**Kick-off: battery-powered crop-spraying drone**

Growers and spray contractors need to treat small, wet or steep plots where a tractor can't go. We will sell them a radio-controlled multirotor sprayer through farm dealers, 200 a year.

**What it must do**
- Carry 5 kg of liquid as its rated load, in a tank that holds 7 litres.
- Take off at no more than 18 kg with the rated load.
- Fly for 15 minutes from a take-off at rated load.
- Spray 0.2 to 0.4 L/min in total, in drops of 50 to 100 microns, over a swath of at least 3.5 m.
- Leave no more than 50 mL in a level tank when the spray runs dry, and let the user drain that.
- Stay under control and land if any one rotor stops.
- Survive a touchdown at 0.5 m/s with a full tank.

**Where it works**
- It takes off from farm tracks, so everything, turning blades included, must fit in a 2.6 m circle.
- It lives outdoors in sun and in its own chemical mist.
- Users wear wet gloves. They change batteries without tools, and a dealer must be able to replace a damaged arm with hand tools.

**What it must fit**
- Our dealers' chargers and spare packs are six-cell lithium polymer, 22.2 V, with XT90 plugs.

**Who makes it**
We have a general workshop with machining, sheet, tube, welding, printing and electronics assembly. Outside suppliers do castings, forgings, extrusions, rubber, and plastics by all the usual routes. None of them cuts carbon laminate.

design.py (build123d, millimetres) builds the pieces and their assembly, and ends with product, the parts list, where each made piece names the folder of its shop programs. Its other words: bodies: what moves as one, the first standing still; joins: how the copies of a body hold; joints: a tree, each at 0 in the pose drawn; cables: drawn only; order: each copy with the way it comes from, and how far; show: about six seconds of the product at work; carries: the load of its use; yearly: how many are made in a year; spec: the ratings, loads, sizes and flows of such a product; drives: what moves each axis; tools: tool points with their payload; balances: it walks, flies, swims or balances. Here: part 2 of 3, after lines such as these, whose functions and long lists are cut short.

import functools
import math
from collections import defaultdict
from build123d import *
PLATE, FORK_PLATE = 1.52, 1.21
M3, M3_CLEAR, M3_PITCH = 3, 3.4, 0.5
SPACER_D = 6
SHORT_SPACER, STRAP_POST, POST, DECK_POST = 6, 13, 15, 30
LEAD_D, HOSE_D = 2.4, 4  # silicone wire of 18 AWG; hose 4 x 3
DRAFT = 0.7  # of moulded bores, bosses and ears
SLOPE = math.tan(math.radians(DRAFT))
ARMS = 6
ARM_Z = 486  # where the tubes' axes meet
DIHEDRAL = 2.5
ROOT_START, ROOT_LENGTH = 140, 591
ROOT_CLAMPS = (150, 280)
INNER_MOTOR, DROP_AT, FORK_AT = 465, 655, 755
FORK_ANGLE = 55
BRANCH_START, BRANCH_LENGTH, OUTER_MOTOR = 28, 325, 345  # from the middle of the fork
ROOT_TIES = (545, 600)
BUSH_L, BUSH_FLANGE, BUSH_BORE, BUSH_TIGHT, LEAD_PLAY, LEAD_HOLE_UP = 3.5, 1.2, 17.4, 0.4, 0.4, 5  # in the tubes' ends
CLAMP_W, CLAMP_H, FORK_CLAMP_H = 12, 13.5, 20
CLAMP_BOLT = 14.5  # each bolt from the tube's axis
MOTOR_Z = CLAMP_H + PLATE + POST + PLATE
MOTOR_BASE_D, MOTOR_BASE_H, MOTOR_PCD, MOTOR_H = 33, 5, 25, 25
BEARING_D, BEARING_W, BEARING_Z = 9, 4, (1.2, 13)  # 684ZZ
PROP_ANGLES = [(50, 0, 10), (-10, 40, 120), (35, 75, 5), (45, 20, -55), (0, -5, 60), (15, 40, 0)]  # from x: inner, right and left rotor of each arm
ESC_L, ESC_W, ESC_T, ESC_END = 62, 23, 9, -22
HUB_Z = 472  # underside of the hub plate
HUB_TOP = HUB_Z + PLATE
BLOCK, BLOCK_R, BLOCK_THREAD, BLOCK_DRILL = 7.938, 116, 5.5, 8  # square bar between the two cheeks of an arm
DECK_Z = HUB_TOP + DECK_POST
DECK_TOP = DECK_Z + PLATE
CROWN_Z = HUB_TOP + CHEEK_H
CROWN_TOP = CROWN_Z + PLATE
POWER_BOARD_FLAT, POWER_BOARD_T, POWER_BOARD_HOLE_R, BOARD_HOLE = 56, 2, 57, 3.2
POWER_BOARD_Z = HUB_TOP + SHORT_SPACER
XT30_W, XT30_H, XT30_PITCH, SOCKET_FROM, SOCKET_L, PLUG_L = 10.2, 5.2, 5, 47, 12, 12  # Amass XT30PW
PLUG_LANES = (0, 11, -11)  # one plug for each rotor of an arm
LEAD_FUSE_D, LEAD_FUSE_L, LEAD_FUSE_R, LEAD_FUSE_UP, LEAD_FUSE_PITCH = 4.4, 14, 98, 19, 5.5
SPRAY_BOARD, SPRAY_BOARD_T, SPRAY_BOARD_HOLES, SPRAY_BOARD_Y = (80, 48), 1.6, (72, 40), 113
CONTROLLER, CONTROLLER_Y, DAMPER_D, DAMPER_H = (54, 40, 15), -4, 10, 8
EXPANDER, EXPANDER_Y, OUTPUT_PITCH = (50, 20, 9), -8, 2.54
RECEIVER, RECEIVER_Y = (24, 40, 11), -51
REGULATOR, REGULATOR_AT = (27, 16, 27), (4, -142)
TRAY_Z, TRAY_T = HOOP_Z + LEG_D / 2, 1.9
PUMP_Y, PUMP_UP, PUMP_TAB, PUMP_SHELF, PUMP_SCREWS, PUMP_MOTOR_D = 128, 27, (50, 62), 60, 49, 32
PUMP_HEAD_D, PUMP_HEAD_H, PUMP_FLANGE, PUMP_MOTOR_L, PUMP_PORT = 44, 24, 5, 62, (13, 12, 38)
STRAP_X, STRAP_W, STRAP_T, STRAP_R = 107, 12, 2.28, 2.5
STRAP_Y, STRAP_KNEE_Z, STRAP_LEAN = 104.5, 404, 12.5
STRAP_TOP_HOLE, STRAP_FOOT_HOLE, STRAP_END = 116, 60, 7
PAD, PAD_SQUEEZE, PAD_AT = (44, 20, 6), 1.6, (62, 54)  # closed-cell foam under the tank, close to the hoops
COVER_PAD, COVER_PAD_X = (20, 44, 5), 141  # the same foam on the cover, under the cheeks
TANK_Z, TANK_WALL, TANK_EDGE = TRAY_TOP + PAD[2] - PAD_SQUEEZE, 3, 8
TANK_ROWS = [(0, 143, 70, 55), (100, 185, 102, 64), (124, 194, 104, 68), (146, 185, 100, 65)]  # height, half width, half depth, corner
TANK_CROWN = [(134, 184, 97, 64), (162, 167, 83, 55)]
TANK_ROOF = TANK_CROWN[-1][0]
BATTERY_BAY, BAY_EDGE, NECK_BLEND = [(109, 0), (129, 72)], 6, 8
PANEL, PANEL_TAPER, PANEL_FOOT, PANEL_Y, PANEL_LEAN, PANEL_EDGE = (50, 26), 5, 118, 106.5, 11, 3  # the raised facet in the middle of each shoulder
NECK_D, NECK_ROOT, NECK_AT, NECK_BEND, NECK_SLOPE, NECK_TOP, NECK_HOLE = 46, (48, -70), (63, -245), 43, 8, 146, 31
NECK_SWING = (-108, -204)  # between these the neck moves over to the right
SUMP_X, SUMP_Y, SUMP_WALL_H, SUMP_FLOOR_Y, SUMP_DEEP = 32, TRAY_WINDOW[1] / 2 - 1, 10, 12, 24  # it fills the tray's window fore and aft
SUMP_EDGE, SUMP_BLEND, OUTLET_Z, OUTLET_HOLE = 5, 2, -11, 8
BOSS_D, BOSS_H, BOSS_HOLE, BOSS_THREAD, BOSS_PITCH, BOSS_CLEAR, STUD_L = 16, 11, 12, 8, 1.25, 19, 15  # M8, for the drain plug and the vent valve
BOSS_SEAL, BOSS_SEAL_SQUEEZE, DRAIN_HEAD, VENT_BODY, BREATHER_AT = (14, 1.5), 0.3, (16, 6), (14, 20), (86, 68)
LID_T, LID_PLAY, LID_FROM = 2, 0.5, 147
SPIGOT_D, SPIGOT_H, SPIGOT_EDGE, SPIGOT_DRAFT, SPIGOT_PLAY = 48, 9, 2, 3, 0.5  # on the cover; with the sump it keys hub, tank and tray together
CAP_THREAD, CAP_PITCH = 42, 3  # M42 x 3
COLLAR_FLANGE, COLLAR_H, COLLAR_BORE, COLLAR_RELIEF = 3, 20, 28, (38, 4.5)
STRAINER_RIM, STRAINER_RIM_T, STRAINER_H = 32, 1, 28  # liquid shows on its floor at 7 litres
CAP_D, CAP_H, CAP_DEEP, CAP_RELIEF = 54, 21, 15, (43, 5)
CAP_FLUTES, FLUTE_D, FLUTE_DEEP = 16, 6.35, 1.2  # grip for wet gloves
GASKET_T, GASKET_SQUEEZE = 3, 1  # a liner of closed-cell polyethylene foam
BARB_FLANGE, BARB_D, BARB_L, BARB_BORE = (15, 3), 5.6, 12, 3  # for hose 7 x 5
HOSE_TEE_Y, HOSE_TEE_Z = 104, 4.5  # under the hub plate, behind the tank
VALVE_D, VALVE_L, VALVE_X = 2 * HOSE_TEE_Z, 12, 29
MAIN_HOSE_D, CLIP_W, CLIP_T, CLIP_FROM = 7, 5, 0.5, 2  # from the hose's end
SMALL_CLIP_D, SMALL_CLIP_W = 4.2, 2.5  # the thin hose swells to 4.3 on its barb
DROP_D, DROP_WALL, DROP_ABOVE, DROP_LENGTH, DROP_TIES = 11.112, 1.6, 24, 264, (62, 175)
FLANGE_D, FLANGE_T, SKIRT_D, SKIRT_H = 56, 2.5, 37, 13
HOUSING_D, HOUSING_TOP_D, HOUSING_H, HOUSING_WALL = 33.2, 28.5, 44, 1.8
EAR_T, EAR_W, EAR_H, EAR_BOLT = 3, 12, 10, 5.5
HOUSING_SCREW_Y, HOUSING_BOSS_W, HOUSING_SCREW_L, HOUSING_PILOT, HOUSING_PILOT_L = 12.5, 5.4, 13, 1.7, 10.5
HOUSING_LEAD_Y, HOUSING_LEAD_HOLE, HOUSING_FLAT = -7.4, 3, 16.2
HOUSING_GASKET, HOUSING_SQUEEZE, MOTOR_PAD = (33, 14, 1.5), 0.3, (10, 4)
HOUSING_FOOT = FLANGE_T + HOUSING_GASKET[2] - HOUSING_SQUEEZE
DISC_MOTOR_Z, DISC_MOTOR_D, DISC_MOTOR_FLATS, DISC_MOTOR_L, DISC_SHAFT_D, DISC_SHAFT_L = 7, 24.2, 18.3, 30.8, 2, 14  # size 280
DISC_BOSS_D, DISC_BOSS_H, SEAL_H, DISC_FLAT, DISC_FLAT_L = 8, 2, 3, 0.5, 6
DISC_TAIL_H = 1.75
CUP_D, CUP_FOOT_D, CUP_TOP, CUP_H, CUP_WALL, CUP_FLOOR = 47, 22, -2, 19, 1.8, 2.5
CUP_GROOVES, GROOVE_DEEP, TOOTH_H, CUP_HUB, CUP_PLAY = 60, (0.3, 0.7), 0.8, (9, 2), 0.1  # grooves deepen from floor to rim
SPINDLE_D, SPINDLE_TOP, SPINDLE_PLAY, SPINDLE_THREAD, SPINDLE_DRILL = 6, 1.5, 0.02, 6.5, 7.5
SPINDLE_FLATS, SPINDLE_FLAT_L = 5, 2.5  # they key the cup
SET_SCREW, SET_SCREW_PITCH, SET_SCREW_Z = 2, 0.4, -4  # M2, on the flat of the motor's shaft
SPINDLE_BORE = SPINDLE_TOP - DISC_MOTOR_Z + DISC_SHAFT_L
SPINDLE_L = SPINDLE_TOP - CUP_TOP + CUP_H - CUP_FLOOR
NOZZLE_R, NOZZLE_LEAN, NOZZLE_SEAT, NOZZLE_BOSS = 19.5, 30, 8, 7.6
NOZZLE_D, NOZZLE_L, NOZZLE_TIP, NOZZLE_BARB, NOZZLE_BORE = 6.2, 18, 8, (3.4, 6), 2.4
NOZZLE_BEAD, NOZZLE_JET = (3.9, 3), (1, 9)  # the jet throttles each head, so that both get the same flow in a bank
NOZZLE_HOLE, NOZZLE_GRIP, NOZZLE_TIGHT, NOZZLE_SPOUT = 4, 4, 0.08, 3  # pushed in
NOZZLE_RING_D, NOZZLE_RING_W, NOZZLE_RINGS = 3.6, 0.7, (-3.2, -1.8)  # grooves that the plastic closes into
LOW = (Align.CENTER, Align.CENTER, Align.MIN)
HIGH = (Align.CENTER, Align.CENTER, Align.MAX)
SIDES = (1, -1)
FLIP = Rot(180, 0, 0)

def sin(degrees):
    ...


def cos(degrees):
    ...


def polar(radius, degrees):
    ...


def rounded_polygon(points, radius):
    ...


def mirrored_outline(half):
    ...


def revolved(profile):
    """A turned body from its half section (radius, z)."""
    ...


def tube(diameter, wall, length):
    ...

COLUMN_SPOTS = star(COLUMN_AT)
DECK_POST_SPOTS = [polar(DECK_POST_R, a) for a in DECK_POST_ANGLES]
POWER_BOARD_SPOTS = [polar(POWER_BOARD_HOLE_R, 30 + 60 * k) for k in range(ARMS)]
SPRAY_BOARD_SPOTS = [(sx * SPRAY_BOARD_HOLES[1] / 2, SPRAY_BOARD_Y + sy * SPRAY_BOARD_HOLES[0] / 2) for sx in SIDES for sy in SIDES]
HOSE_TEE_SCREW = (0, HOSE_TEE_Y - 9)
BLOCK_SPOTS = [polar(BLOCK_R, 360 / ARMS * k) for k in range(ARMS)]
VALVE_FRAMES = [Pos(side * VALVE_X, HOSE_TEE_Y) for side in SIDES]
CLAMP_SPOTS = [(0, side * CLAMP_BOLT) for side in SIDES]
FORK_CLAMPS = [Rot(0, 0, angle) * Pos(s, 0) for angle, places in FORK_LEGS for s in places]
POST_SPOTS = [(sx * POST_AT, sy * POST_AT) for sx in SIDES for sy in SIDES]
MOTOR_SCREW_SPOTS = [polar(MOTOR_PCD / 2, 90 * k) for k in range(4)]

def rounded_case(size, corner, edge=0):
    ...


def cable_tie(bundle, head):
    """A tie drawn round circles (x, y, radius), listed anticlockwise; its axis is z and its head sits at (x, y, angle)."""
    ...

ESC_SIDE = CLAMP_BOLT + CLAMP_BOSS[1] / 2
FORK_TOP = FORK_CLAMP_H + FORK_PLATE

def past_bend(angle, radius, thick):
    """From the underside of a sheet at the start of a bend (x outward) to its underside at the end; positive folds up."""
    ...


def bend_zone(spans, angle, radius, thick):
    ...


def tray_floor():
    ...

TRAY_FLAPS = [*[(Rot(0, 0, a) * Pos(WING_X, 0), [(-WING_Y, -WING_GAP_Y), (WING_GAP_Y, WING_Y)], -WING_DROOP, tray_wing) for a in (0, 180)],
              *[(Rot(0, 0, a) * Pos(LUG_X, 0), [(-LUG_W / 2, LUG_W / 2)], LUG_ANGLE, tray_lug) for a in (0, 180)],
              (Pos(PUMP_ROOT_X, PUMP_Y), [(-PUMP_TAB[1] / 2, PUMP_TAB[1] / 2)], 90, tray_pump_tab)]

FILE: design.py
def make_tray():
    flaps = [(root, bend_zone(spans, angle, TRAY_T, TRAY_T), root * past_bend(angle, TRAY_T, TRAY_T), outline()) for root, spans, angle, outline in TRAY_FLAPS]
    with BuildPart() as tray:
        extrude(tray_floor(), TRAY_T)
        for root, zone, place, outline in flaps:
            add(root * zone)
            extrude(place * outline, TRAY_T)
    return tray.part


# The strap's straights and bends, from the end of its top flange to the end of its foot, which hooks under the hoop and bears on it
STRAP_FOOT_Z = TRAY_Z - STRAP_POST
STRAP_BENDS = (-90, STRAP_LEAN, 90 - STRAP_LEAN)
STRAP_SETBACK = [STRAP_R * math.tan(math.radians(abs(a) / 2)) for a in STRAP_BENDS]
STRAP_HEEL_Y = STRAP_Y - (STRAP_KNEE_Z - STRAP_FOOT_Z) * math.tan(math.radians(STRAP_LEAN))
STRAP_STRAIGHTS = (STRAP_TOP_HOLE + STRAP_END - STRAP_Y - STRAP_T - STRAP_SETBACK[0],
                   HUB_Z - STRAP_T - STRAP_KNEE_Z - STRAP_SETBACK[0] - STRAP_SETBACK[1],
                   (STRAP_KNEE_Z - STRAP_FOOT_Z) / cos(STRAP_LEAN) - STRAP_SETBACK[1] - STRAP_SETBACK[2],
                   STRAP_HEEL_Y - STRAP_SETBACK[2] - STRAP_FOOT_HOLE + STRAP_END)


def make_tank_strap():
    zones = [bend_zone([(-STRAP_W / 2, STRAP_W / 2)], angle, STRAP_R, STRAP_T) for angle in STRAP_BENDS]
    with BuildPart() as strap:
        place = Location()
        for k, length in enumerate(STRAP_STRAIGHTS):
            with Locations(place):
                Box(length, STRAP_W, STRAP_T, align=(Align.MIN, Align.CENTER, Align.MIN))
            place *= Pos(length, 0)
            if k < len(STRAP_BENDS):
                add(place * zones[k])
                place *= past_bend(STRAP_BENDS[k], STRAP_R, STRAP_T)
        with Locations(Pos(STRAP_END, 0), place * Pos(-STRAP_END, 0)):
            Cylinder(M3_CLEAR / 2, STRAP_T, align=LOW, mode=Mode.SUBTRACT)
    return strap.part


def make_tank_pad():
    return rounded_case(PAD, 3)


def make_cover_pad():
    return rounded_case(COVER_PAD, 3)


# ================================================================ Tank and liquid path
def faceted_body(rows, inset, edge):
    """Lofted through eight-sided rows, set in by inset on all sides, with its edges rounded."""
    def section(k):
        z, *sizes = rows[k]
        near = [(rows[i], rows[i + 1]) for i in (k - 1, k) if 0 <= i < len(rows) - 1]
        lift = inset * ((k == 0) - (k == len(rows) - 1))
        flats = lambda row: (row[1], row[2], (row[1] + row[2] - row[3]) / math.sqrt(2))
        slopes = [[(q - p) / (b[0] - a[0]) for p, q in zip(flats(a), flats(b))] for a, b in near]
        x, y, diagonal = [size + slopes[0][i] * lift - inset * sum(math.hypot(1, s[i]) for s in slopes) / len(slopes) for i, size in enumerate(flats(rows[k]))]
        corner = x + y - diagonal * math.sqrt(2)
        return z + lift, mirrored_outline([(-x, y - corner), (corner - x, y), (x - corner, y), (x, y - corner)])

    sections = [section(k) for k in range(len(rows))]
    with BuildPart() as body:
        for z, outline in sections:
            with BuildSketch(Plane.XY.offset(z)):
                add(rounded_polygon(outline, 2 * TANK_EDGE - inset))
        loft(ruled=True)
        for z, _ in (sections[0], sections[-1]):
            fillet(body.edges().filter_by(lambda e: abs((e @ 0).Z - z) + abs((e @ 1).Z - z) < 0.01), edge - inset)
    return body.part


def neck_x(y):
    t = min(max((y - NECK_SWING[0]) / (NECK_SWING[1] - NECK_SWING[0]), 0), 1)
    return NECK_ROOT[0] + (NECK_AT[0] - NECK_ROOT[0]) * t * t * (3 - 2 * t)


def neck(inset):
    centre_y, centre_z = NECK_AT[1] + NECK_BEND, NECK_TOP - 6
    on_bend = lambda a: (centre_y - NECK_BEND * sin(a), centre_z - NECK_BEND * cos(a), a)
    y0, z0, _ = on_bend(NECK_SLOPE)
    run = (NECK_ROOT[1] - y0) / 8
    stations = [*[(y0 + k * run, z0 - k * run * math.tan(math.radians(NECK_SLOPE)), NECK_SLOPE) for k in range(8, 0, -1)],
                *[on_bend(NECK_SLOPE + (90 - NECK_SLOPE) * k / 5) for k in range(6)]]
    with BuildPart() as pipe:
        for y, z, angle in stations:
            with BuildSketch(Plane((neck_x(y), y, z), x_dir=(1, 0, 0), z_dir=(0, -cos(angle), sin(angle)))):
                Circle(NECK_D / 2 - inset)
        loft()
        with Locations((*NECK_AT, centre_z)):
            Cylinder(NECK_D / 2 - inset, NECK_TOP - centre_z - inset, align=LOW)
    return pipe.part


def rim(faces):
    """The edges round a patch of faces."""
    edges = [e for f in faces for e in f.edges()]
    return [e for e in edges if sum(map(e.is_same, edges)) == 1]


def sump(inset):
    """A trough under the middle of the floor, with the outlet in one flat end and the drain in the other."""
    y, slope = SUMP_Y - inset, math.atan2(SUMP_DEEP - SUMP_WALL_H, SUMP_Y - SUMP_FLOOR_Y)
    half = [(SUMP_FLOOR_Y - inset * math.tan(slope / 2), inset - SUMP_DEEP), (y, inset * math.tan(math.pi / 4 - slope / 2) - SUMP_WALL_H), (y, SUMP_DEEP)]
    with BuildPart() as trough:
        with BuildSketch(Plane.YZ):
            add(rounded_polygon([*half, *[(-y, z) for y, z in half[::-1]]], SUMP_EDGE + 2 - inset))
        extrude(amount=SUMP_X - inset, both=True)
        fillet([e for end in trough.faces().filter_by(Axis.X) for e in end.edges()], SUMP_EDGE - inset)
    return trough.part


def shoulder_panel(inset):
    """Stands out of the far shoulder, with sloping flanks."""
    (width, height), depth = PANEL, 6
    face = Plane((0, PANEL_Y, PANEL_FOOT), x_dir=(-1, 0, 0), z_dir=(0, cos(PANEL_LEAN), sin(PANEL_LEAN)))
    with BuildPart() as panel:
        for below, less in ((depth + inset, inset / 2 - 2), (inset, inset / 2 + 2)):
            corners = [(width / 2 - PANEL_TAPER - less, less + 2), (width / 2 - less, height - less - 2)]
            with BuildSketch(face.offset(-below)):
                add(rounded_polygon([*corners, *[(-x, y) for x, y in corners[::-1]]], 4 - less / 2))
        loft(ruled=True)
        if inset < PANEL_EDGE:
            fillet(panel.faces().sort_by(Axis(face.origin, face.z_dir))[-1].edges(), PANEL_EDGE - inset)
    return panel.part


@functools.cache
def tank_body(inset=0):
    """The tank's outside, or with inset the room in it."""
    (x0, z0), (x1, z1) = BATTERY_BAY
    lean = (x1 - x0) / (z1 - z0)
    shift = inset * math.hypot(1, lean)
    bay = [(x0 - shift - 20 * lean, -20), (2 * x1, -20), (2 * x1, z1 + inset), (x1 - shift + inset * lean, z1 + inset)]
    shell, crown, spout = faceted_body(TANK_ROWS, inset, TANK_EDGE), faceted_body(TANK_CROWN, inset, TANK_EDGE - 2), neck(inset)
    trough, panel = sump(inset), shoulder_panel(inset)
    with BuildPart() as body:
        add(shell)
        add(crown)
        with BuildSketch(Plane.XZ):
            for side in SIDES:
                add(rounded_polygon([(side * x, z) for x, z in bay], 5 + inset))
        extrude(amount=TANK_ROWS[2][2] + 10, both=True, mode=Mode.SUBTRACT)
        in_bay = lambda v: v.Z < z1 + inset + 0.01 and abs(v.X) > x0 - shift + v.Z * lean - 0.01
        fillet(rim([f for f in body.faces() if all(map(in_bay, f.vertices()))]), BAY_EDGE - inset)
        add(spout)
        on_wall = lambda e: abs((e @ 0.5).X - NECK_ROOT[0]) < NECK_D * 0.6 and -TANK_ROWS[2][2] < (e @ 0.5).Y < NECK_ROOT[1] and (e @ 0.5).Z < TANK_ROWS[2][0] and (e @ 1 - e @ 0).length < NECK_D
        fillet(body.edges().filter_by(GeomType.BSPLINE).filter_by(on_wall), NECK_BLEND + inset)
        add(trough)
        on_floor = lambda v: abs(v.Z - inset) < 0.01 and abs(v.X) < SUMP_X + 1 and abs(v.Y) < SUMP_Y + 1
        fillet([e for e in body.edges() if all(map(on_floor, e.vertices()))], SUMP_BLEND + inset)
        with PolarLocations(0, 2):
            add(panel)
    return body.part


# On the tank's skin, z outward
ON_FILLER, ON_BREATHER = Pos(*NECK_AT, NECK_TOP), Pos(*BREATHER_AT, TANK_ROOF)
ON_OUTLET, ON_DRAIN = [Pos(side * SUMP_X, 0, OUTLET_Z) * Rot(0, side * 90, 0) for side in SIDES]
TANK_OPENINGS = [(ON_FILLER, NECK_HOLE), (ON_BREATHER, BOSS_HOLE), (ON_OUTLET, OUTLET_HOLE), (ON_DRAIN, BOSS_HOLE)]


def make_tank():
    outside, room = tank_body(), tank_body(TANK_WALL)
    with BuildPart() as tank:
        add(outside)
        add(room, mode=Mode.SUBTRACT)
        for opening, diameter in TANK_OPENINGS:
            with Locations(opening):
                Cylinder(diameter / 2, TANK_WALL + 1, align=HIGH, mode=Mode.SUBTRACT)
    return tank.part


def lid_body(grow):
    """The top cover's inside, or grown by its wall; it seats on the tank's crown, and its spigot enters the hub plate."""
    cap = faceted_body([(z, x + LID_PLAY, y + LID_PLAY, corner) for z, x, y, corner in TANK_CROWN], -grow, TANK_EDGE - 2)
    roof = TANK_ROOF + grow
    with BuildPart() as body:
        add(cap)
        with BuildSketch(Plane.XY.offset(roof)):
            Circle(SPIGOT_D / 2 - LID_T + grow)
        extrude(amount=SPIGOT_H, taper=SPIGOT_DRAFT)
        fillet(body.edges().group_by(Axis.Z)[-1], SPIGOT_EDGE + grow)
        at_root = lambda v: abs(v.Z - roof) < 0.01 and math.hypot(v.X, v.Y) < SPIGOT_D
        fillet([e for e in body.edges() if all(map(at_root, e.vertices()))], SPIGOT_EDGE + LID_T - grow)
    return body.part


def make_tank_cover():
    outside, inside = lid_body(LID_T), lid_body(0)
    with BuildPart() as cover:
        add(outside)
        add(inside, mode=Mode.SUBTRACT)
        split(bisect_by=Plane.XY.offset(LID_FROM))
        with Locations((*BREATHER_AT, TANK_ROOF)):
            Cylinder(BOSS_CLEAR / 2, LID_T, align=LOW, mode=Mode.SUBTRACT)
    return cover.part


def make_filler_collar():
    groove_r, groove_to, bore = COLLAR_RELIEF[0] / 2, COLLAR_FLANGE + COLLAR_RELIEF[1], COLLAR_BORE / 2
    return revolved([(bore, -TANK_WALL), (NECK_HOLE / 2 - 0.1, -TANK_WALL), (NECK_HOLE / 2 - 0.1, 0), (NECK_D / 2, 0), (NECK_D / 2, COLLAR_FLANGE), (groove_r, COLLAR_FLANGE),
                     (groove_r, groove_to), (CAP_THREAD / 2, groove_to), (CAP_THREAD / 2, COLLAR_H - 1), (CAP_THREAD / 2 - 1, COLLAR_H), (STRAINER_RIM / 2 + 0.1, COLLAR_H),
                     (STRAINER_RIM / 2 + 0.1, COLLAR_H - STRAINER_RIM_T), (bore, COLLAR_H - STRAINER_RIM_T)])


CAP_OUTSIDE = [(CAP_D / 2 - 3, 0), (CAP_D / 2, 6), (CAP_D / 2, 15)]
CAP_DOME, CAP_FLAT_R = 36, 8
FLUTE_R = (CAP_D + FLUTE_D) / 2 - FLUTE_DEEP


def make_filler_cap():
    """Its rim stands on z = 0."""
    relief_r, relief_from = CAP_RELIEF[0] / 2, CAP_DEEP - CAP_RELIEF[1]
    with BuildPart() as cap:
        with BuildSketch(Plane.XZ):
            with BuildLine():
                Polyline((CAP_FLAT_R, CAP_H), (0, CAP_H), (0, CAP_DEEP), (relief_r, CAP_DEEP), (relief_r, relief_from), (CAP_THREAD / 2, relief_from), (CAP_THREAD / 2, 0), *CAP_OUTSIDE)
                RadiusArc(CAP_OUTSIDE[-1], (CAP_FLAT_R, CAP_H), -CAP_DOME)
            make_face()
        revolve(axis=Axis.Z)
        with PolarLocations(FLUTE_R, CAP_FLUTES, 180 / CAP_FLUTES):
            Cylinder(FLUTE_D / 2, CAP_H, align=LOW, mode=Mode.SUBTRACT)
    return cap.part


def make_cap_gasket():
    with BuildPart() as gasket:
        Cylinder(CAP_RELIEF[0] / 2 + 0.05, GASKET_T, align=LOW)
        Hole(COLLAR_BORE / 2)
    return gasket.part


def make_strainer():
    wall = COLLAR_BORE / 2 - 0.3
    with BuildPart() as basket:
        add(revolved([(0, -STRAINER_H), (wall - 2, -STRAINER_H), (wall, -STRAINER_RIM_T), (STRAINER_RIM / 2, -STRAINER_RIM_T), (STRAINER_RIM / 2, 0), (wall - 1, 0), (wall - 3, 1 - STRAINER_H), (0, 1 - STRAINER_H)]))
        with BuildSketch(Plane.XY.offset(-STRAINER_H)):
            with GridLocations(2.4, 0, 7, 1):
                Rectangle(1, 15)
        extrude(amount=1, mode=Mode.SUBTRACT)
    return basket.part


BARB_HEAD, BARB_SPIGOT = 4, OUTLET_HOLE - 0.2


def main_barb(root):
    """The half section of a barb for hose 7 x 5, from its root to its mouth."""
    tip = root + BARB_L
    return [(BARB_D / 2, root), (BARB_D / 2, tip - BARB_HEAD), (BARB_D / 2 + 0.4, tip - BARB_HEAD), (BARB_D / 2 - 0.4, tip), (BARB_BORE / 2, tip)]


def make_outlet_barb():
    """The flange is welded on z = 0."""
    flange_r, flange_t = BARB_FLANGE[0] / 2, BARB_FLANGE[1]
    return revolved([(BARB_BORE / 2, -TANK_WALL), (BARB_SPIGOT / 2, -TANK_WALL), (BARB_SPIGOT / 2, 0), (flange_r, 0), (flange_r, flange_t), *main_barb(flange_t)])


BOSS_SPIGOT = BOSS_HOLE - 0.2


def make_tank_boss():
    """Tapped through, and welded on z = 0; its spigot ends flush with the tank's inside."""
    return revolved([(BOSS_THREAD / 2, -TANK_WALL), (BOSS_SPIGOT / 2, -TANK_WALL), (BOSS_SPIGOT / 2, 0), (BOSS_D / 2, 0), (BOSS_D / 2, BOSS_H), (BOSS_THREAD / 2, BOSS_H)])


def make_boss_seal():
    with BuildPart() as seal:
        Cylinder(BOSS_SEAL[0] / 2, BOSS_SEAL[1], align=LOW)
        Hole(BOSS_THREAD / 2)
    return seal.part


BOSS_STUD = [(BOSS_THREAD / 2 - 0.8, -STUD_L), (BOSS_THREAD / 2, 0.8 - STUD_L), (BOSS_THREAD / 2, 0)]


def make_drain_plug():
    with BuildPart() as plug:
        add(revolved([(0, -STUD_L), *BOSS_STUD, (DRAIN_HEAD[0] / 2, 0), (DRAIN_HEAD[0] / 2, DRAIN_HEAD[1]), (0, DRAIN_HEAD[1])]))
        with PolarLocations(DRAIN_HEAD[0] / 2 + 0.4, 12):
            Cylinder(1.2, DRAIN_HEAD[1], align=LOW, mode=Mode.SUBTRACT)
    return plug.part


def make_vent_valve():
    """Passes air both ways; liquid lifts its float, which then shuts it."""
    radius, height = VENT_BODY[0] / 2, VENT_BODY[1]
    return revolved([(BARB_BORE / 2, -STUD_L), *BOSS_STUD, (radius, 0), (radius, height - 2), (radius - 2, height), *main_barb(height)])


def hose_clip(hose, width):
    with BuildPart() as clip:
        with BuildSketch():
            Circle(hose / 2 + CLIP_T)
            RectangleRounded(hose, 0.4 * hose, 0.6, align=(Align.MIN, Align.CENTER))  # the pinched ear
            Circle(hose / 2, mode=Mode.SUBTRACT)
        extrude(amount=width)
    return clip.part


def make_hose_clip():
    return hose_clip(MAIN_HOSE_D, CLIP_W)


def make_small_hose_clip():
    return hose_clip(SMALL_CLIP_D, SMALL_CLIP_W)


def make_valve_tie():
    """Round a valve under the hub plate and the web between two slots."""
    corners = [(side * (VALVE_D / 2 - 0.1), PLATE - 0.2, 0.3) for side in SIDES]
    return cable_tie([(0, -VALVE_D / 2, VALVE_D / 2), *corners], (0, -VALVE_D, -90))


def make_anti_drip_valve():
    """The flow is along z."""
    half = [(VALVE_D / 2, VALVE_L / 2), *nozzle_barb(VALVE_L / 2)]
    return revolved([*[(r, -z) for r, z in half[::-1]], *half])


def make_pump_case():
    """Peristaltic pump: the flange seats on z = 0, the gear motor lies below, the two ports point to +x."""
    port_z, port_y, port_x = PUMP_PORT
    with BuildPart() as case:
        with BuildSketch():
            Circle(PUMP_HEAD_D / 2)
            SlotOverall(PUMP_SCREWS + 9, 12, rotation=90)
        extrude(amount=PUMP_FLANGE)
        Cylinder(PUMP_HEAD_D / 2, PUMP_HEAD_H, align=LOW)
        Cylinder(PUMP_MOTOR_D / 2, 24, align=HIGH)
        Cylinder(PUMP_MOTOR_D / 2 - 2, PUMP_MOTOR_L, align=HIGH)
        with Locations((0, port_y, port_z), (0, -port_y, port_z)):
            Cylinder(BARB_D / 2, port_x, align=LOW, rotation=(0, 90, 0))
            Cylinder(BARB_BORE / 2, port_x, align=LOW, rotation=(0, 90, 0), mode=Mode.SUBTRACT)
        with Locations((0, 0, PUMP_FLANGE)):
            Cylinder(PUMP_HEAD_D / 2 - 5, PUMP_HEAD_H - PUMP_FLANGE - 2, align=LOW, mode=Mode.SUBTRACT)
        with Locations((0, 0, -8)):
            Cylinder(3.03, PUMP_HEAD_H + 8, align=LOW, mode=Mode.SUBTRACT)
        with GridLocations(0, PUMP_SCREWS, 1, 2):
            Cylinder(M3 / 2, PUMP_FLANGE, align=LOW, mode=Mode.SUBTRACT)
    return case.part


def make_pump_rotor():
    with BuildPart() as rotor:
        with Locations((0, 0, -7.9)):
            Cylinder(3, PUMP_HEAD_H + 7.9, align=LOW)
        with Locations((0, 0, PUMP_FLANGE + 0.2)):
            Cylinder(14, 2, align=LOW)
            with PolarLocations(10.5, 3):
                Cylinder(5, PUMP_HEAD_H - PUMP_FLANGE - 2.4, align=LOW)  # rollers
    return rotor.part


def make_hose_tee():
    """It lies on z = 0: two barbs along x, the inlet to +y, a screw lug to -y."""
    with BuildPart() as fitting:
        Box(10, 10, 2 * HOSE_TEE_Z, align=LOW)
        with Locations((0, -7, 0)):
            Box(10, 12, 2.5, align=LOW)
        with Locations((0, HOSE_TEE_SCREW[1] - HOSE_TEE_Y, 0)):
            Hole(M3_CLEAR / 2)
        with Locations((0, 0, HOSE_TEE_Z)):
            Cylinder(NOZZLE_BARB[0] / 2, 26, rotation=(0, 90, 0))
            Cylinder(BARB_D / 2, 16, rotation=(-90, 0, 0), align=LOW)
            Cylinder(1, 26, rotation=(0, 90, 0), mode=Mode.SUBTRACT)
            Cylinder(BARB_BORE / 2, 16, rotation=(-90, 0, 0), align=LOW, mode=Mode.SUBTRACT)
    return fitting.part


# ================================================================ Atomizers
DROP_CLAMP_HOLES = [DROP_ABOVE - CLAMP_BOLT, DROP_ABOVE + CLAMP_BOLT]
ON_NOZZLE = Pos(NOZZLE_R, 0, 0) * Rot(0, NOZZLE_LEAN, 0) * Pos(0, 0, NOZZLE_SEAT)
HOUSING_SCREW_SPOTS = [(0, side * HOUSING_SCREW_Y) for side in SIDES]


def make_drop_tube():
    """Along x from its upper end."""
    with BuildPart() as drop:
        add(tube(DROP_D, DROP_WALL, DROP_LENGTH))
        with Locations(*[(x, 0, 0) for x in DROP_CLAMP_HOLES]):
            Cylinder(M3_CLEAR / 2, 2 * DROP_D, rotation=(90, 0, 0), mode=Mode.SUBTRACT)
        with Locations((DROP_LENGTH - EAR_BOLT, 0, 0)):
            Cylinder(M3_CLEAR / 2, 2 * DROP_D, mode=Mode.SUBTRACT)
    return drop.part


def housing_outside():
    with BuildPart() as cone:
        with Locations((0, 0, HOUSING_FOOT)):
            Cone(HOUSING_D / 2, HOUSING_TOP_D / 2, HOUSING_H - HOUSING_FOOT, align=LOW)
        fillet(cone.edges().group_by(Axis.Z)[-1], 1)
        split(bisect_by=Plane((0, HOUSING_FLAT, HOUSING_FOOT), z_dir=(0, cos(DRAFT), sin(DRAFT))), keep=Keep.BOTTOM)  # for the gate, inside the skirt
    return cone.part


def housing_room():
    """The room for the motor, between two screw bosses that key its flats."""
    roof = HOUSING_H - HOUSING_WALL
    pilot = revolved([(0, 0), (HOUSING_PILOT / 2 + HOUSING_PILOT_L * SLOPE, 0), (HOUSING_PILOT / 2, HOUSING_PILOT_L), (0, HOUSING_PILOT_L)])
    with BuildPart() as room:
        add(revolved([(0, HOUSING_FOOT), (HOUSING_D / 2 - HOUSING_WALL, HOUSING_FOOT), (HOUSING_TOP_D / 2 - HOUSING_WALL, roof), (0, roof)]))
        with BuildSketch(Plane.XY.offset(roof)):
            with PolarLocations(DISC_MOTOR_FLATS / 2 + 0.1, 2, 90):
                Rectangle(HOUSING_D / 2, HOUSING_BOSS_W, align=(Align.MIN, Align.CENTER))
        extrude(amount=HOUSING_FOOT - roof, taper=DRAFT, mode=Mode.SUBTRACT)
        with Locations(*[(x, y, HOUSING_FOOT) for x, y in HOUSING_SCREW_SPOTS]):
            add(pilot)
        with Locations((0, HOUSING_LEAD_Y, roof)):
            Cylinder(HOUSING_LEAD_HOLE / 2, HOUSING_WALL, align=LOW)  # way for the motor's lead
    return room.part


def atomizer_housing_blank():
    outside, room = housing_outside(), housing_room()
    with BuildPart() as housing:
        add(outside)
        with BuildSketch(Plane.XY.offset(HOUSING_H)):
            with GridLocations(DROP_D + EAR_T, 0, 2, 1):
                Rectangle(EAR_T, EAR_W)
        extrude(amount=EAR_H, taper=DRAFT)
        fillet(housing.edges().filter_by(Axis.X).group_by(Axis.Z)[-1], 4)
        add(room, mode=Mode.SUBTRACT)
    return housing.part


def make_atomizer_housing():
    blank = atomizer_housing_blank()
    with BuildPart() as housing:
        add(blank)
        with Locations((0, 0, HOUSING_H + EAR_BOLT)):
            Cylinder(M3_CLEAR / 2, HOUSING_D, rotation=(0, 90, 0), mode=Mode.SUBTRACT)
    return housing.part


def make_housing_gasket():
    outside, inside, thick = HOUSING_GASKET
    with BuildPart() as gasket:
        with BuildSketch():
            Circle(outside / 2)
            Circle(inside / 2, mode=Mode.SUBTRACT)
            with Locations(*HOUSING_SCREW_SPOTS):
                Circle(1.2, mode=Mode.SUBTRACT)
        extrude(amount=thick)
    return gasket.part


def make_motor_pad():
    """Holds the motor down on its seat."""
    with BuildPart() as pad:
        Cylinder(MOTOR_PAD[0] / 2, MOTOR_PAD[1], align=LOW)
    return pad.part


def make_lead_grommet():
    """Seals the motor's lead in the housing's roof, whose top is z = 0."""
    lead_r, seat_r, rib_r, under = LEAD_D / 2, HOUSING_LEAD_HOLE / 2 + 0.08, HOUSING_LEAD_HOLE / 2 + 0.3, -HOUSING_WALL - 0.1
    return revolved([(lead_r, under - 1), (seat_r - 0.2, under - 1), (rib_r, under), (seat_r, under), (seat_r, 0), (rib_r, 0), (rib_r, 1), (lead_r + 0.2, 3), (lead_r, 3)])


def nozzle_pocket():
    """Cores out the nozzle's boss from below."""
    with BuildPart() as pocket:
        with BuildSketch():
            with Locations((NOZZLE_R + 2.2, 0)):
                RectangleRounded(7.4, 4.6, 0.8)
        extrude(amount=NOZZLE_SEAT, taper=DRAFT)
        split(bisect_by=Plane(ON_NOZZLE).offset(-NOZZLE_GRIP), keep=Keep.BOTTOM)
    return pocket.part


def atomizer_base_blank():
    seat_r, skirt_in, shaft_r = DISC_BOSS_D / 2 + 0.1, HOUSING_D / 2 + 0.1, SPINDLE_D / 2 + 0.5
    seal_z, pocket = DISC_MOTOR_Z - DISC_BOSS_H - SEAL_H, nozzle_pocket()
    with BuildPart() as base:
        with BuildSketch():  # the nozzle's boss
            with Locations((SKIRT_D / 2 - 1, 0)):
                SlotOverall(FLANGE_D - SKIRT_D + 0.6, NOZZLE_BOSS)
                Rectangle(FLANGE_D, FLANGE_D, align=(Align.MIN, Align.CENTER), mode=Mode.INTERSECT)
        extrude(amount=SKIRT_H, taper=DRAFT)
        split(bisect_by=Plane(ON_NOZZLE), keep=Keep.BOTTOM)
        add(revolved([(shaft_r, 0), (FLANGE_D / 2, 0), (FLANGE_D / 2, 1.2), (SKIRT_D / 2 + 0.5, FLANGE_T + 0.5), (SKIRT_D / 2, SKIRT_H), (skirt_in + 0.2, SKIRT_H), (skirt_in, FLANGE_T),
                      (6.6, FLANGE_T), (6.4, DISC_MOTOR_Z), (seat_r, DISC_MOTOR_Z), (seat_r - 0.06, seal_z), (shaft_r + 0.05, seal_z)]))
        add(pocket, mode=Mode.SUBTRACT)
        with Locations(*HOUSING_SCREW_SPOTS):
            Hole(1.3)
    return base.part


def make_atomizer_base():
    blank = atomizer_base_blank()
    with BuildPart() as base:
        add(blank)
        with Locations(ON_NOZZLE):
            CounterSinkHole(NOZZLE_HOLE / 2, NOZZLE_HOLE / 2 + 0.3, NOZZLE_SEAT + 3, 90)
    return base.part


NOZZLE_SHANK = [(NOZZLE_SPOUT, -NOZZLE_TIP), (NOZZLE_SPOUT, -NOZZLE_GRIP - 1), (NOZZLE_HOLE + NOZZLE_TIGHT, -NOZZLE_GRIP), (NOZZLE_HOLE + NOZZLE_TIGHT, 0), (NOZZLE_D, 0)]  # diameter, z


def nozzle_barb(root):
    """The half section of a barb for hose 4 x 3, from its root to its mouth."""
    neck_r, bead_r, tip = NOZZLE_BARB[0] / 2, NOZZLE_BEAD[0] / 2, root + NOZZLE_BARB[1]
    return [(neck_r, root), (neck_r, tip - NOZZLE_BEAD[1]), (bead_r, tip - NOZZLE_BEAD[1]), (bead_r - 0.4, tip), (NOZZLE_BORE / 2, tip)]


def make_nozzle():
    jet_r, jet_top = NOZZLE_JET[0] / 2, NOZZLE_JET[1] - NOZZLE_TIP
    passage = [(NOZZLE_BORE / 2, jet_top), (jet_r, jet_top - 0.25), (jet_r, -NOZZLE_TIP)]
    with BuildPart() as nozzle:
        add(revolved([*[(d / 2, z) for d, z in NOZZLE_SHANK], (NOZZLE_D / 2, NOZZLE_L), *nozzle_barb(NOZZLE_L), *passage]))
        with BuildSketch(Plane.XZ):
            with Locations(*[(NOZZLE_RING_D / 2, z) for z in NOZZLE_RINGS]):
                Rectangle(1, NOZZLE_RING_W, align=Align.MIN)
        revolve(axis=Axis.Z, mode=Mode.SUBTRACT)
    return nozzle.part


CUP_FLARE = (CUP_D - CUP_FOOT_D) / 2 / (CUP_H - 1)


def serrated(tip, root):
    return rounded_polygon([polar(root if k % 2 else tip, 180 / CUP_GROOVES * k) for k in range(2 * CUP_GROOVES)], 0)


def spindle_key(play):
    with BuildSketch(mode=Mode.PRIVATE) as key:
        Circle((SPINDLE_D + play) / 2)
        Rectangle(2 * SPINDLE_D, SPINDLE_FLATS + play, mode=Mode.INTERSECT)
    return key.sketch


def cup_room():
    """The inside of the cup: grooves from floor to rim, round a hub that takes the spindle's flats."""
    mouth_r = CUP_D / 2 - CUP_WALL + 0.6
    levels = [(CUP_FLOOR, mouth_r - CUP_FLARE * (CUP_H - CUP_FLOOR), GROOVE_DEEP[0]), (CUP_H, mouth_r, GROOVE_DEEP[1])]
    sections, key = [Pos(0, 0, z) * serrated(r + deep / 2, r - deep / 2) for z, r, deep in levels], spindle_key(CUP_PLAY)
    with BuildPart() as room:
        loft(sections, ruled=True)
        with Locations((0, 0, CUP_FLOOR)):
            Cone(CUP_HUB[0] / 2, CUP_HUB[0] / 2 - 0.2, CUP_HUB[1], align=LOW, mode=Mode.SUBTRACT)
        extrude(Pos(0, 0, CUP_FLOOR) * key, CUP_HUB[1])
        Cylinder(M3 / 2 + 0.05, CUP_FLOOR, align=LOW)
    return room.part


def make_atomizer_cup():
    """Its foot stands on z = 0; liquid climbs the grooves, and each groove sheds it from its own tooth."""
    teeth, room = serrated(CUP_D / 2, CUP_D / 2 - TOOTH_H), cup_room()
    with BuildPart() as cup:
        with BuildSketch(Plane.XZ):
            Polygon((0, 0), (CUP_FOOT_D / 2, 0), (CUP_D / 2 + CUP_FLARE, CUP_H), (0, CUP_H), align=None)
        revolve(axis=Axis.Z)
        extrude(teeth, CUP_H, mode=Mode.INTERSECT)
        add(room, mode=Mode.SUBTRACT)
    return cup.part


SET_SCREW_UP = SET_SCREW_Z - SPINDLE_TOP + SPINDLE_L


def make_cup_spindle():
    """Slides on the motor's shaft up to the end of its bore; its lower face is z = 0."""
    with BuildPart() as spindle:
        Cylinder(SPINDLE_D / 2, SPINDLE_L, align=LOW)
        chamfer(spindle.edges().filter_by(GeomType.CIRCLE), 0.3)
        with GridLocations(0, SPINDLE_FLATS + SPINDLE_D, 1, 2):
            Box(SPINDLE_D, SPINDLE_D, SPINDLE_FLAT_L, align=LOW, mode=Mode.SUBTRACT)
        with Locations((0, 0, SPINDLE_L)):
            Hole((DISC_SHAFT_D + SPINDLE_PLAY) / 2, SPINDLE_BORE)
        with Locations(Pos(0, 0, SET_SCREW_UP) * Rot(0, -90, 0)):
            Cylinder(SET_SCREW / 2, SPINDLE_D / 2, align=LOW, mode=Mode.SUBTRACT)
        Cylinder(M3 / 2, SPINDLE_THREAD, align=LOW, mode=Mode.SUBTRACT)
        Cylinder((M3 - M3_PITCH) / 2, SPINDLE_DRILL, align=LOW, mode=Mode.SUBTRACT)
    return spindle.part


SET_SCREW_L = SPINDLE_D / 2 - DISC_FLAT


def make_set_screw():
    with BuildPart() as screw:
        add(revolved([(0, -SET_SCREW_L), (0.75, -SET_SCREW_L), (SET_SCREW / 2, 0.25 - SET_SCREW_L), (SET_SCREW / 2, 0), (0, 0)]))
        with BuildSketch():
            RegularPolygon(0.45, 6, major_radius=False)
        extrude(amount=-1, mode=Mode.SUBTRACT)
    return screw.part


def make_cup_screw():
    return revolved([(0, -8), (M3 / 2 - 0.3, -8), (M3 / 2, -7.7), (M3 / 2, 0), (2.8, 0), (2.8, 1), (2, 1.5), (2, 4.5), (3.8, 4.5), (3.8, 7.5), (0, 7.5)])

def make_disc_motor():
    """The front seats on z = 0 and the shaft points up."""
    with BuildPart() as motor:
        with BuildSketch():
            Circle(DISC_MOTOR_D / 2)
            Rectangle(DISC_MOTOR_D + 1, DISC_MOTOR_FLATS, mode=Mode.INTERSECT)
        extrude(amount=-DISC_MOTOR_L)
        fillet(motor.faces().sort_by(Axis.Z)[-1].edges(), 0.9)
        Cylinder(DISC_BOSS_D / 2, DISC_BOSS_H, align=LOW)
        Cylinder(DISC_SHAFT_D / 2 + 0.02, 2 * DISC_BOSS_H + 2, mode=Mode.SUBTRACT)
        with Locations((0, 0, -DISC_MOTOR_L)):
            Cylinder(DISC_BOSS_D / 2, DISC_TAIL_H, align=HIGH)  # rear bearing
            with GridLocations(16, 0, 2, 1):
                Box(0.4, 2.4, 3.5, align=HIGH)  # terminals
    return motor.part


def make_disc_motor_shaft():
    with BuildPart() as shaft:
        with Locations((0, 0, DISC_SHAFT_L)):
            Cylinder(DISC_SHAFT_D / 2, DISC_SHAFT_L + DISC_BOSS_H + 0.9, align=HIGH)
        chamfer(shaft.edges().group_by(Axis.Z)[-1], 0.2)
        with Locations((-DISC_FLAT, 0, DISC_SHAFT_L)):
            Box(DISC_SHAFT_D, DISC_SHAFT_D, DISC_FLAT_L, align=(Align.MAX, Align.CENTER, Align.MAX), mode=Mode.SUBTRACT)
    return shaft.part


def make_shaft_seal():
    outer, lip = DISC_BOSS_D / 2 + 0.15, DISC_SHAFT_D / 2
    return revolved([(outer - 1, 0), (outer, 0), (outer, SEAL_H), (lip + 0.4, SEAL_H), (lip, 0.8), (lip + 0.5, 0.6), (lip + 1.1, SEAL_H - 0.8), (outer - 1, SEAL_H - 0.8)])


# ================================================================ Standard parts
def button_screw(length):
    with BuildPart() as screw:
        add(revolved([(0, -length), (1.15, -length), (M3 / 2, 0.35 - length), (M3 / 2, 0), (2.85, 0), (2.85, 0.3), (2.3, 1.1), (1.4, 1.65), (0, 1.65)]))
        with BuildSketch(Plane.XY.offset(1.65)):
            RegularPolygon(1, 6, major_radius=False)
        extrude(amount=-1.1, mode=Mode.SUBTRACT)
    return screw.part


def cap_screw(length):
    with BuildPart() as screw:
        add(revolved([(0, -length), (1.15, -length), (M3 / 2, 0.35 - length), (M3 / 2, 0), (2.75, 0), (2.75, 2.7), (2.5, 3), (0, 3)]))
        with BuildSketch(Plane.XY.offset(3)):
            RegularPolygon(1.25, 6, major_radius=False)
        extrude(amount=-1.6, mode=Mode.SUBTRACT)
    return screw.part


def make_tapping_screw():
    with BuildPart() as screw:
        add(revolved([(0, -HOUSING_SCREW_L), (0.2, -HOUSING_SCREW_L), (1.1, 1.75 - HOUSING_SCREW_L), (1.1, 0), (2.1, 0), (2.1, 1), (1.4, 1.8), (0, 1.8)]))
        with Locations((0, 0, 1.8)):
            with PolarLocations(0, 2, 0, 180):
                Box(2, 0.5, 1, align=HIGH, mode=Mode.SUBTRACT)
    return screw.part


def make_lock_nut():
    with BuildPart() as nut:
        with BuildSketch():
            RegularPolygon(2.75, 6, major_radius=False)
        extrude(amount=2.4)
        with Locations((0, 0, 2.4)):
            Cone(2.6, 2.2, 1.6, align=LOW)
        Hole(M3 / 2)
    return nut.part


def spacer(length):
    with BuildPart() as sleeve:
        Cylinder(SPACER_D / 2, length, align=LOW)
        Hole(M3 / 2)
    return sleeve.part


# ================================================================ Where each copy stands, and the order in which it goes there
at = defaultdict(list)
joins, joints, drives, order, cables = [], [], [], [], []
bodies = {"frame": []}
UP, DOWN = (0, 0, 1), (0, 0, -1)
WORLD = Location()
SHORT_SCREW, LONG_SCREW = "Screw M3x6, thread lock", "Screw M3x10, thread lock"  # into tapped metal; the through bolts have lock nuts


def point(frame, local=(0, 0, 0)):
    return [round(v, 3) for v in (frame * Pos(*local)).position]


def way(frame, local=UP):
    return [round(v, 6) for v in ((frame * Pos(*local)).position - frame.position).normalized()]


def place(piece, *places):
    at[piece] += places
    return [f"{piece}-{len(at[piece]) - k}" for k in range(len(places))][::-1]


def step(steps, copies, side=UP, travel=60, **more):
    steps.append({"put": copies, **(more if "in_place" in more else {"from": list(side), "travel": travel, **more})})
    return copies


def put(steps, piece, places, local=UP, travel=60, **more):
    """Places copies that all come in one way, given in the frame of the first."""
    return step(steps, place(piece, *places), way(places[0], local), travel, **more)


def join(first, second, how):
    joins.extend([a, b, how] for a in first for b in second)


def spots(frame, points, z, turn=WORLD):
    return [frame * Pos(x, y, z) * turn for x, y in points]


def bolt(steps, frames, points, head_z, nut_z, length):
    """Through bolts with lock nuts, along z of each frame."""
    head, nut = (WORLD, FLIP) if head_z > nut_z else (FLIP, WORLD)
    put(steps, f"Screw M3x{length}", [p for f in frames for p in spots(f, points, head_z, head)], travel=length + 2)
    put(steps, "Lock nut", [p for f in frames for p in spots(f, points, nut_z, nut)], travel=8)


def mount_board(steps, piece, frame, points, plate_z):
    """Screws that are tightened into threaded spacers stay as studs, so that a board comes off from above, by its nuts."""
    put(steps, "Board spacer", spots(WORLD, points, plate_z + PLATE), travel=10)
    put(steps, "Screw M3x16", spots(WORLD, points, plate_z, FLIP), travel=18)
    return put(steps, piece, [frame], travel=12)


def clamps(steps, places):
    """Both halves of a split clamp at each place; the bolts come later."""
    for turn in (FLIP, WORLD):
        put(steps, "Clamp half", [p * turn for p in places], travel=25)


def small_clip(steps, barb, side=UP):
    """Pinched on a thin hose, behind the bead of the barb whose root is given."""
    put(steps, "Small hose clip", [barb * Pos(0, 0, 0.3)], side, 8)


def spin(name, frame, copies, motor, rated, peak, rpm, axis=UP):
    bodies[name] = copies
    joints.append({"name": name, "type": "hinge", "on": "frame", "moves": name, "at": point(frame), "axis": way(frame, axis)})
    drives.append({"joint": name, "by": motor, "rated": rated, "peak": peak, "speed": rpm * 6})


def spoke_frame(k):
    return Rot(0, 0, 360 / ARMS * k)


def arm_frame(k):
    return spoke_frame(k) * Pos(0, 0, ARM_Z) * Rot(0, -DIHEDRAL, 0)


def fork_frame(k):
    return arm_frame(k) * Pos(FORK_AT, 0)


def branch_frame(k, side):
    return fork_frame(k) * Rot(0, 0, side * FORK_ANGLE)


def bracket_frames(k):
    return [arm_frame(k) * Pos(INNER_MOTOR, 0), *[branch_frame(k, side) * Pos(OUTER_MOTOR, 0) for side in (-1, 1)]]


def root_clamp_frames(k):
    return [arm_frame(k) * Pos(r, 0) * Rot(90, 0, 0) for r in ROOT_CLAMPS]


def drop_frame(k):
    """On the drop tube's axis, level with the root tube; both hang on the near side."""
    return arm_frame(k) * Pos(DROP_AT, -cos(360 / ARMS * k) * (CLAMP_H + DROP_D / 2))


def atomizer_frame(k):
    return drop_frame(k) * Pos(0, 0, DROP_ABOVE - DROP_LENGTH - HOUSING_H)


ROTOR_NAMES = ("inner", "right", "left")
SPRAY_ARMS = {0: "right", 3: "left"}
rotors = []


def build_motor(name, bracket, k, angle):
    """A motor on its plate and posts."""
    steps, seat = [], bracket * Pos(0, 0, MOTOR_Z)
    bell_frame = seat * Rot(0, 0, angle - math.degrees(math.atan2(*way(seat, (1, 0, 0))[1::-1])))
    put(steps, "Motor plate", [seat * Pos(0, 0, -PLATE)])
    put(steps, "Post", spots(seat, POST_SPOTS, -PLATE - POST), DOWN, 20)
    put(steps, SHORT_SCREW, spots(seat, POST_SPOTS, 0), travel=8)
    stator, turning = place("Motor stator", seat), [*place("Motor bell", bell_frame), *place("Motor hub", bell_frame)]
    step(steps, [*place("Motor base", seat), *stator, *place("Motor bearing", *[seat * Pos(0, 0, z) for z in BEARING_Z]), *turning], way(seat), 20)
    put(steps, SHORT_SCREW, spots(seat, MOTOR_SCREW_SPOTS, -PLATE, FLIP), travel=20)
    order.append({"group": name, "steps": steps})
    spin(name, seat, turning, [stator[0], turning[0]], 0.3, 0.55, 6500)
    rotors.append((name, k, bell_frame * Pos(0, 0, MOTOR_H)))


def build_arm(k):
    steps, arm, fork, brackets = [], arm_frame(k), fork_frame(k), bracket_frames(k)
    motors = [f"rotor {k + 1} {name}" for name in ROTOR_NAMES]
    for name, bracket, angle in zip(motors, brackets, PROP_ANGLES[k]):
        build_motor(name, bracket, k, angle)

    # Fork
    starts = [arm * Pos(ROOT_START, 0), *[branch_frame(k, side) * Pos(BRANCH_START, 0) for side in (-1, 1)]]
    root, branches = place("Root tube", starts[0]), place("Branch tube", *starts[1:])
    put(steps, "Fork plate", [fork * Pos(0, 0, -FORK_TOP)])
    put(steps, "Fork clamp half", [fork * c * FLIP for c in FORK_CLAMPS], DOWN, 25)
    step(steps, root + branches, way(fork), 30)
    for pipe, piece, frame, length in zip(root + branches, ("Root grommet", "Branch grommet", "Branch grommet"), starts, (ROOT_LENGTH, BRANCH_LENGTH, BRANCH_LENGTH)):
        for end in (frame * Rot(0, -90, 0), frame * Pos(length, 0) * Rot(0, 90, 0)):
            join(put(steps, piece, [end], travel=BUSH_L + 1), [pipe], "press")
    put(steps, "Fork clamp half", [fork * c for c in FORK_CLAMPS], travel=25)
    top_plate = put(steps, "Fork plate", [fork * Pos(0, 0, FORK_CLAMP_H)], travel=10)
    bolt(steps, [fork * c for c in FORK_CLAMPS], CLAMP_SPOTS, FORK_TOP, -FORK_TOP, 50)

    # Motor brackets
    clamps(steps, brackets)
    feet = put(steps, "Foot plate", [b * Pos(0, 0, -CLAMP_H - PLATE) for b in brackets], DOWN, 10)
    put(steps, "Bracket plate", [b * Pos(0, 0, CLAMP_H) for b in brackets], travel=10)
    bolt(steps, brackets, CLAMP_SPOTS, -CLAMP_H - PLATE, CLAMP_H + PLATE, 35)
    for name in motors:
        step(steps, ["@" + name], way(arm), 20)
    put(steps, SHORT_SCREW, [p for b in brackets for p in spots(b, POST_SPOTS, CLAMP_H, FLIP)], travel=30)
    bumpers = put(steps, "Bumper", [b * Pos(0, 0, -CLAMP_H - PLATE) for b in brackets], DOWN, 10)
    joins.extend([bumper, foot, "glue"] for bumper, foot in zip(bumpers, feet))

    # Speed controllers under one tie: one on the fork plate, two against the clamps
    middle = fork * Pos(ESC_END - ESC_L / 2, 0)
    controllers = [put(steps, "Speed controller", [middle * seat], travel=15)[0] for seat in (Pos(0, 0, FORK_TOP), *[Pos(0, side * ESC_SIDE) * Rot(-side * 90, 0, 0) for side in SIDES])]
    join(controllers[:1], top_plate, "glue")  # double-sided tape
    join(put(steps, "Fork tie", [middle * Plane.YZ.location], in_place="tied"), controllers, "tie")
    join(put(steps, "Arm tie", [arm * Pos(r, 0) * Plane.YZ.location for r in ROOT_TIES], in_place="tied"), root, "tie")

    clamps(steps, root_clamp_frames(k))
    order.append({"group": f"arm {k + 1}", "steps": steps})


def build_arm_root(k):
    """The two cheeks of an arm, screwed to their block."""
    steps, upright = [], spoke_frame(k) * Pos(0, 0, HUB_TOP) * Rot(90, 0, 0)
    put(steps, "Cheek block", [spoke_frame(k) * Pos(BLOCK_R, 0, HUB_TOP + BLOCK / 2) * Rot(0, 0, 90)])
    put(steps, "Cheek", [upright * Pos(0, 0, CLAMP_H)], travel=10)
    put(steps, "Cheek", [upright * Pos(0, 0, -CLAMP_H - PLATE)], DOWN, 10)
    for side, turn in zip(SIDES, (WORLD, FLIP)):
        put(steps, SHORT_SCREW, spots(upright, [(BLOCK_R, BLOCK / 2)], side * (CLAMP_H + PLATE), turn), travel=8)
    order.append({"group": f"root {k + 1}", "steps": steps})


def build_atomizer(k):
    steps, head, name = [], atomizer_frame(k), f"{SPRAY_ARMS[k]} disc"
    motor_frame = head * Pos(0, 0, DISC_MOTOR_Z) * FLIP
    base = put(steps, "Atomizer base", [head])
    join(put(steps, "Shaft seal", [head * Pos(0, 0, DISC_MOTOR_Z - DISC_BOSS_H - SEAL_H)], travel=15), base, "press")
    put(steps, "Housing gasket", [head * Pos(0, 0, FLANGE_T)], travel=15)
    motor = step(steps, [*place("Disc motor", motor_frame), *place("Disc motor shaft", motor_frame)], way(head), 20)
    join(put(steps, "Motor pad", [head * Pos(0, 0, DISC_MOTOR_Z + DISC_MOTOR_L + DISC_TAIL_H)], travel=10), motor[:1], "glue")
    housing = put(steps, "Atomizer housing", [head], travel=45)
    put(steps, "Tapping screw", spots(head, HOUSING_SCREW_SPOTS, 0, FLIP), travel=15)
    join(put(steps, "Lead grommet", [head * Pos(0, HOUSING_LEAD_Y, HOUSING_H)], travel=15), housing, "press")
    join(put(steps, "Nozzle", [head * ON_NOZZLE], travel=12), base, "press")
    spindle = put(steps, "Cup spindle", [head * Pos(0, 0, SPINDLE_TOP - SPINDLE_L)], DOWN, 10)
    screw = put(steps, "Spindle screw, thread lock", [head * Pos(-SPINDLE_D / 2, 0, SET_SCREW_Z) * Rot(0, -90, 0)], travel=6)
    foot = head * Pos(0, 0, CUP_TOP - CUP_H)
    cup = put(steps, "Atomizer cup", [foot], DOWN, 22) + put(steps, "Cup screw", [foot * FLIP], travel=10)
    order.append({"group": name, "steps": steps})
    spin(name, head, motor[1:] + spindle + screw + cup, motor, 0.004, 0.025, 10000)  # 0.2 L/min, seal and windage ask 0.0025 N m


def hang_atomizer(k):
    drop, side = drop_frame(k), cos(360 / ARMS * k)
    across = arm_frame(k) * Pos(DROP_AT, 0) * Rot(side * 90, 0, 0)
    clamps(order, [across])
    pipe = step(order, place("Drop tube", drop * Pos(0, 0, DROP_ABOVE) * Rot(0, 90, 0)), way(across), 20)
    bolt(order, [across], CLAMP_SPOTS, CLAMP_H + DROP_D, -CLAMP_H, 45)
    step(order, [f"@{SPRAY_ARMS[k]} disc"], way(drop, DOWN), 20)
    grip = DROP_D / 2 + EAR_T - EAR_BOLT * SLOPE
    bolt(order, [atomizer_frame(k) * Pos(0, 0, HOUSING_H + EAR_BOLT) * Rot(0, 90, 0)], [(0, 0)], grip, -grip, 22)
    join(put(order, "Drop tie", [drop * Pos(0, 0, -z) for z in DROP_TIES], in_place="tied"), pipe, "tie")
    small_clip(order, atomizer_frame(k) * ON_NOZZLE * Pos(0, 0, NOZZLE_L))


SPRAY_BOARD_FRAME = Pos(0, SPRAY_BOARD_Y, HUB_TOP + SHORT_SPACER) * Rot(0, 0, 90)
CONTROLLER_FRAME = Pos(0, CONTROLLER_Y, DECK_TOP + DAMPER_H)
EXPANDER_FRAME = CONTROLLER_FRAME * Pos(0, EXPANDER_Y, CONTROLLER[2])
POWER_TOP = POWER_BOARD_Z + POWER_BOARD_T
HOSE_Z, HOSE_TEE_ROOT = HUB_Z - HOSE_TEE_Z, 7
LEAD_FUSE_LANES = (0, LEAD_FUSE_PITCH, -LEAD_FUSE_PITCH)


def hose_frame(side, x):
    """On the line of the tee and the two valves; z is outward and x points down."""
    return Pos(0, HOSE_TEE_Y, HOSE_Z) * Rot(0, 0, 90 - 90 * side) * Pos(x, 0) * Rot(0, 90, 0)


def build_deck():
    steps = []
    deck = put(steps, "Deck", [Pos(0, 0, DECK_Z)])
    dampers = put(steps, "Damper", [Pos(sx * (CONTROLLER[0] / 2 - 7), CONTROLLER_Y + sy * (CONTROLLER[1] / 2 - 7), DECK_TOP) for sx in SIDES for sy in SIDES], travel=10)
    controller = put(steps, "Flight controller", [CONTROLLER_FRAME], travel=20)
    join(dampers, deck + controller, "glue")
    join(put(steps, "Output expander", [EXPANDER_FRAME], travel=10), controller, "glue")  # double-sided tape
    join(put(steps, "Receiver", [Pos(0, RECEIVER_Y, DECK_TOP)], travel=30), deck, "glue")  # double-sided tape
    order.append({"group": "deck", "steps": steps})


def build_hub(steps):
    """The closed box that takes the arms; its plates are only screwed, so that a bent cheek can be changed."""
    hub = put(steps, "Hub plate", [Pos(0, 0, HUB_Z)])

    # All joints of the pressure hose lie under the plate, outside the electronics' bay
    put(steps, "Hose tee", [Pos(0, HOSE_TEE_Y, HUB_Z) * Rot(0, 180, 0)], travel=10)
    bolt(steps, [WORLD], [HOSE_TEE_SCREW], HUB_TOP, HUB_Z - 2.5, 10)
    for side, frame in zip(SIDES, VALVE_FRAMES):
        small_clip(steps, hose_frame(side, HOSE_TEE_ROOT + 1))
        small_clip(steps, hose_frame(side, VALVE_X - VALVE_L / 2) * FLIP, (1, 0, 0))
        valve = put(steps, "Anti-drip valve", [hose_frame(side, VALVE_X)], travel=10)
        small_clip(steps, hose_frame(side, VALVE_X + VALVE_L / 2))
        join(put(steps, "Valve tie", [Pos(0, 0, HUB_Z) * frame * Plane.YZ.location], in_place="tied"), valve + hub, "tie")

    # Boards
    board = mount_board(steps, "Power board", Pos(0, 0, POWER_BOARD_Z), POWER_BOARD_SPOTS, HUB_Z)
    sockets = put(steps, "Arm socket", [spoke_frame(k) * Pos(SOCKET_FROM, lane, POWER_TOP) for k in range(ARMS) for lane in PLUG_LANES], travel=10)
    join(sockets, board, "solder")
    put(steps, "Lock nut", spots(WORLD, POWER_BOARD_SPOTS, POWER_TOP), travel=8)
    mount_board(steps, "Spray board", SPRAY_BOARD_FRAME, SPRAY_BOARD_SPOTS, HUB_Z)
    put(steps, "Lock nut", spots(WORLD, SPRAY_BOARD_SPOTS, HUB_TOP + SHORT_SPACER + SPRAY_BOARD_T), travel=8)
    join(put(steps, "Regulator", [Pos(*REGULATOR_AT, HUB_TOP)], travel=10), hub, "glue")  # double-sided thermal tape
    put(steps, "Deck post", spots(WORLD, DECK_POST_SPOTS, HUB_TOP), travel=10)
    put(steps, SHORT_SCREW, spots(WORLD, DECK_POST_SPOTS, HUB_Z, FLIP), travel=8)
    step(steps, ["@deck"], UP, 70)
    put(steps, SHORT_SCREW, spots(WORLD, DECK_POST_SPOTS, DECK_TOP), travel=8)

    # Each pair of cheeks is screwed down as soon as it stands in its slots
    for k, spot in enumerate(BLOCK_SPOTS):
        step(steps, [f"@root {k + 1}"], UP, 100)
        put(steps, SHORT_SCREW, spots(WORLD, [spot], HUB_Z, FLIP), travel=8)
    put(steps, "Column", spots(WORLD, COLUMN_SPOTS, HUB_TOP), travel=10)
    put(steps, SHORT_SCREW, spots(WORLD, COLUMN_SPOTS, HUB_Z, FLIP), travel=8)
    put(steps, "Crown plate", [Pos(0, 0, CROWN_Z)], travel=10)
    put(steps, SHORT_SCREW, spots(WORLD, COLUMN_SPOTS, CROWN_TOP), travel=8)
    return hub, sockets
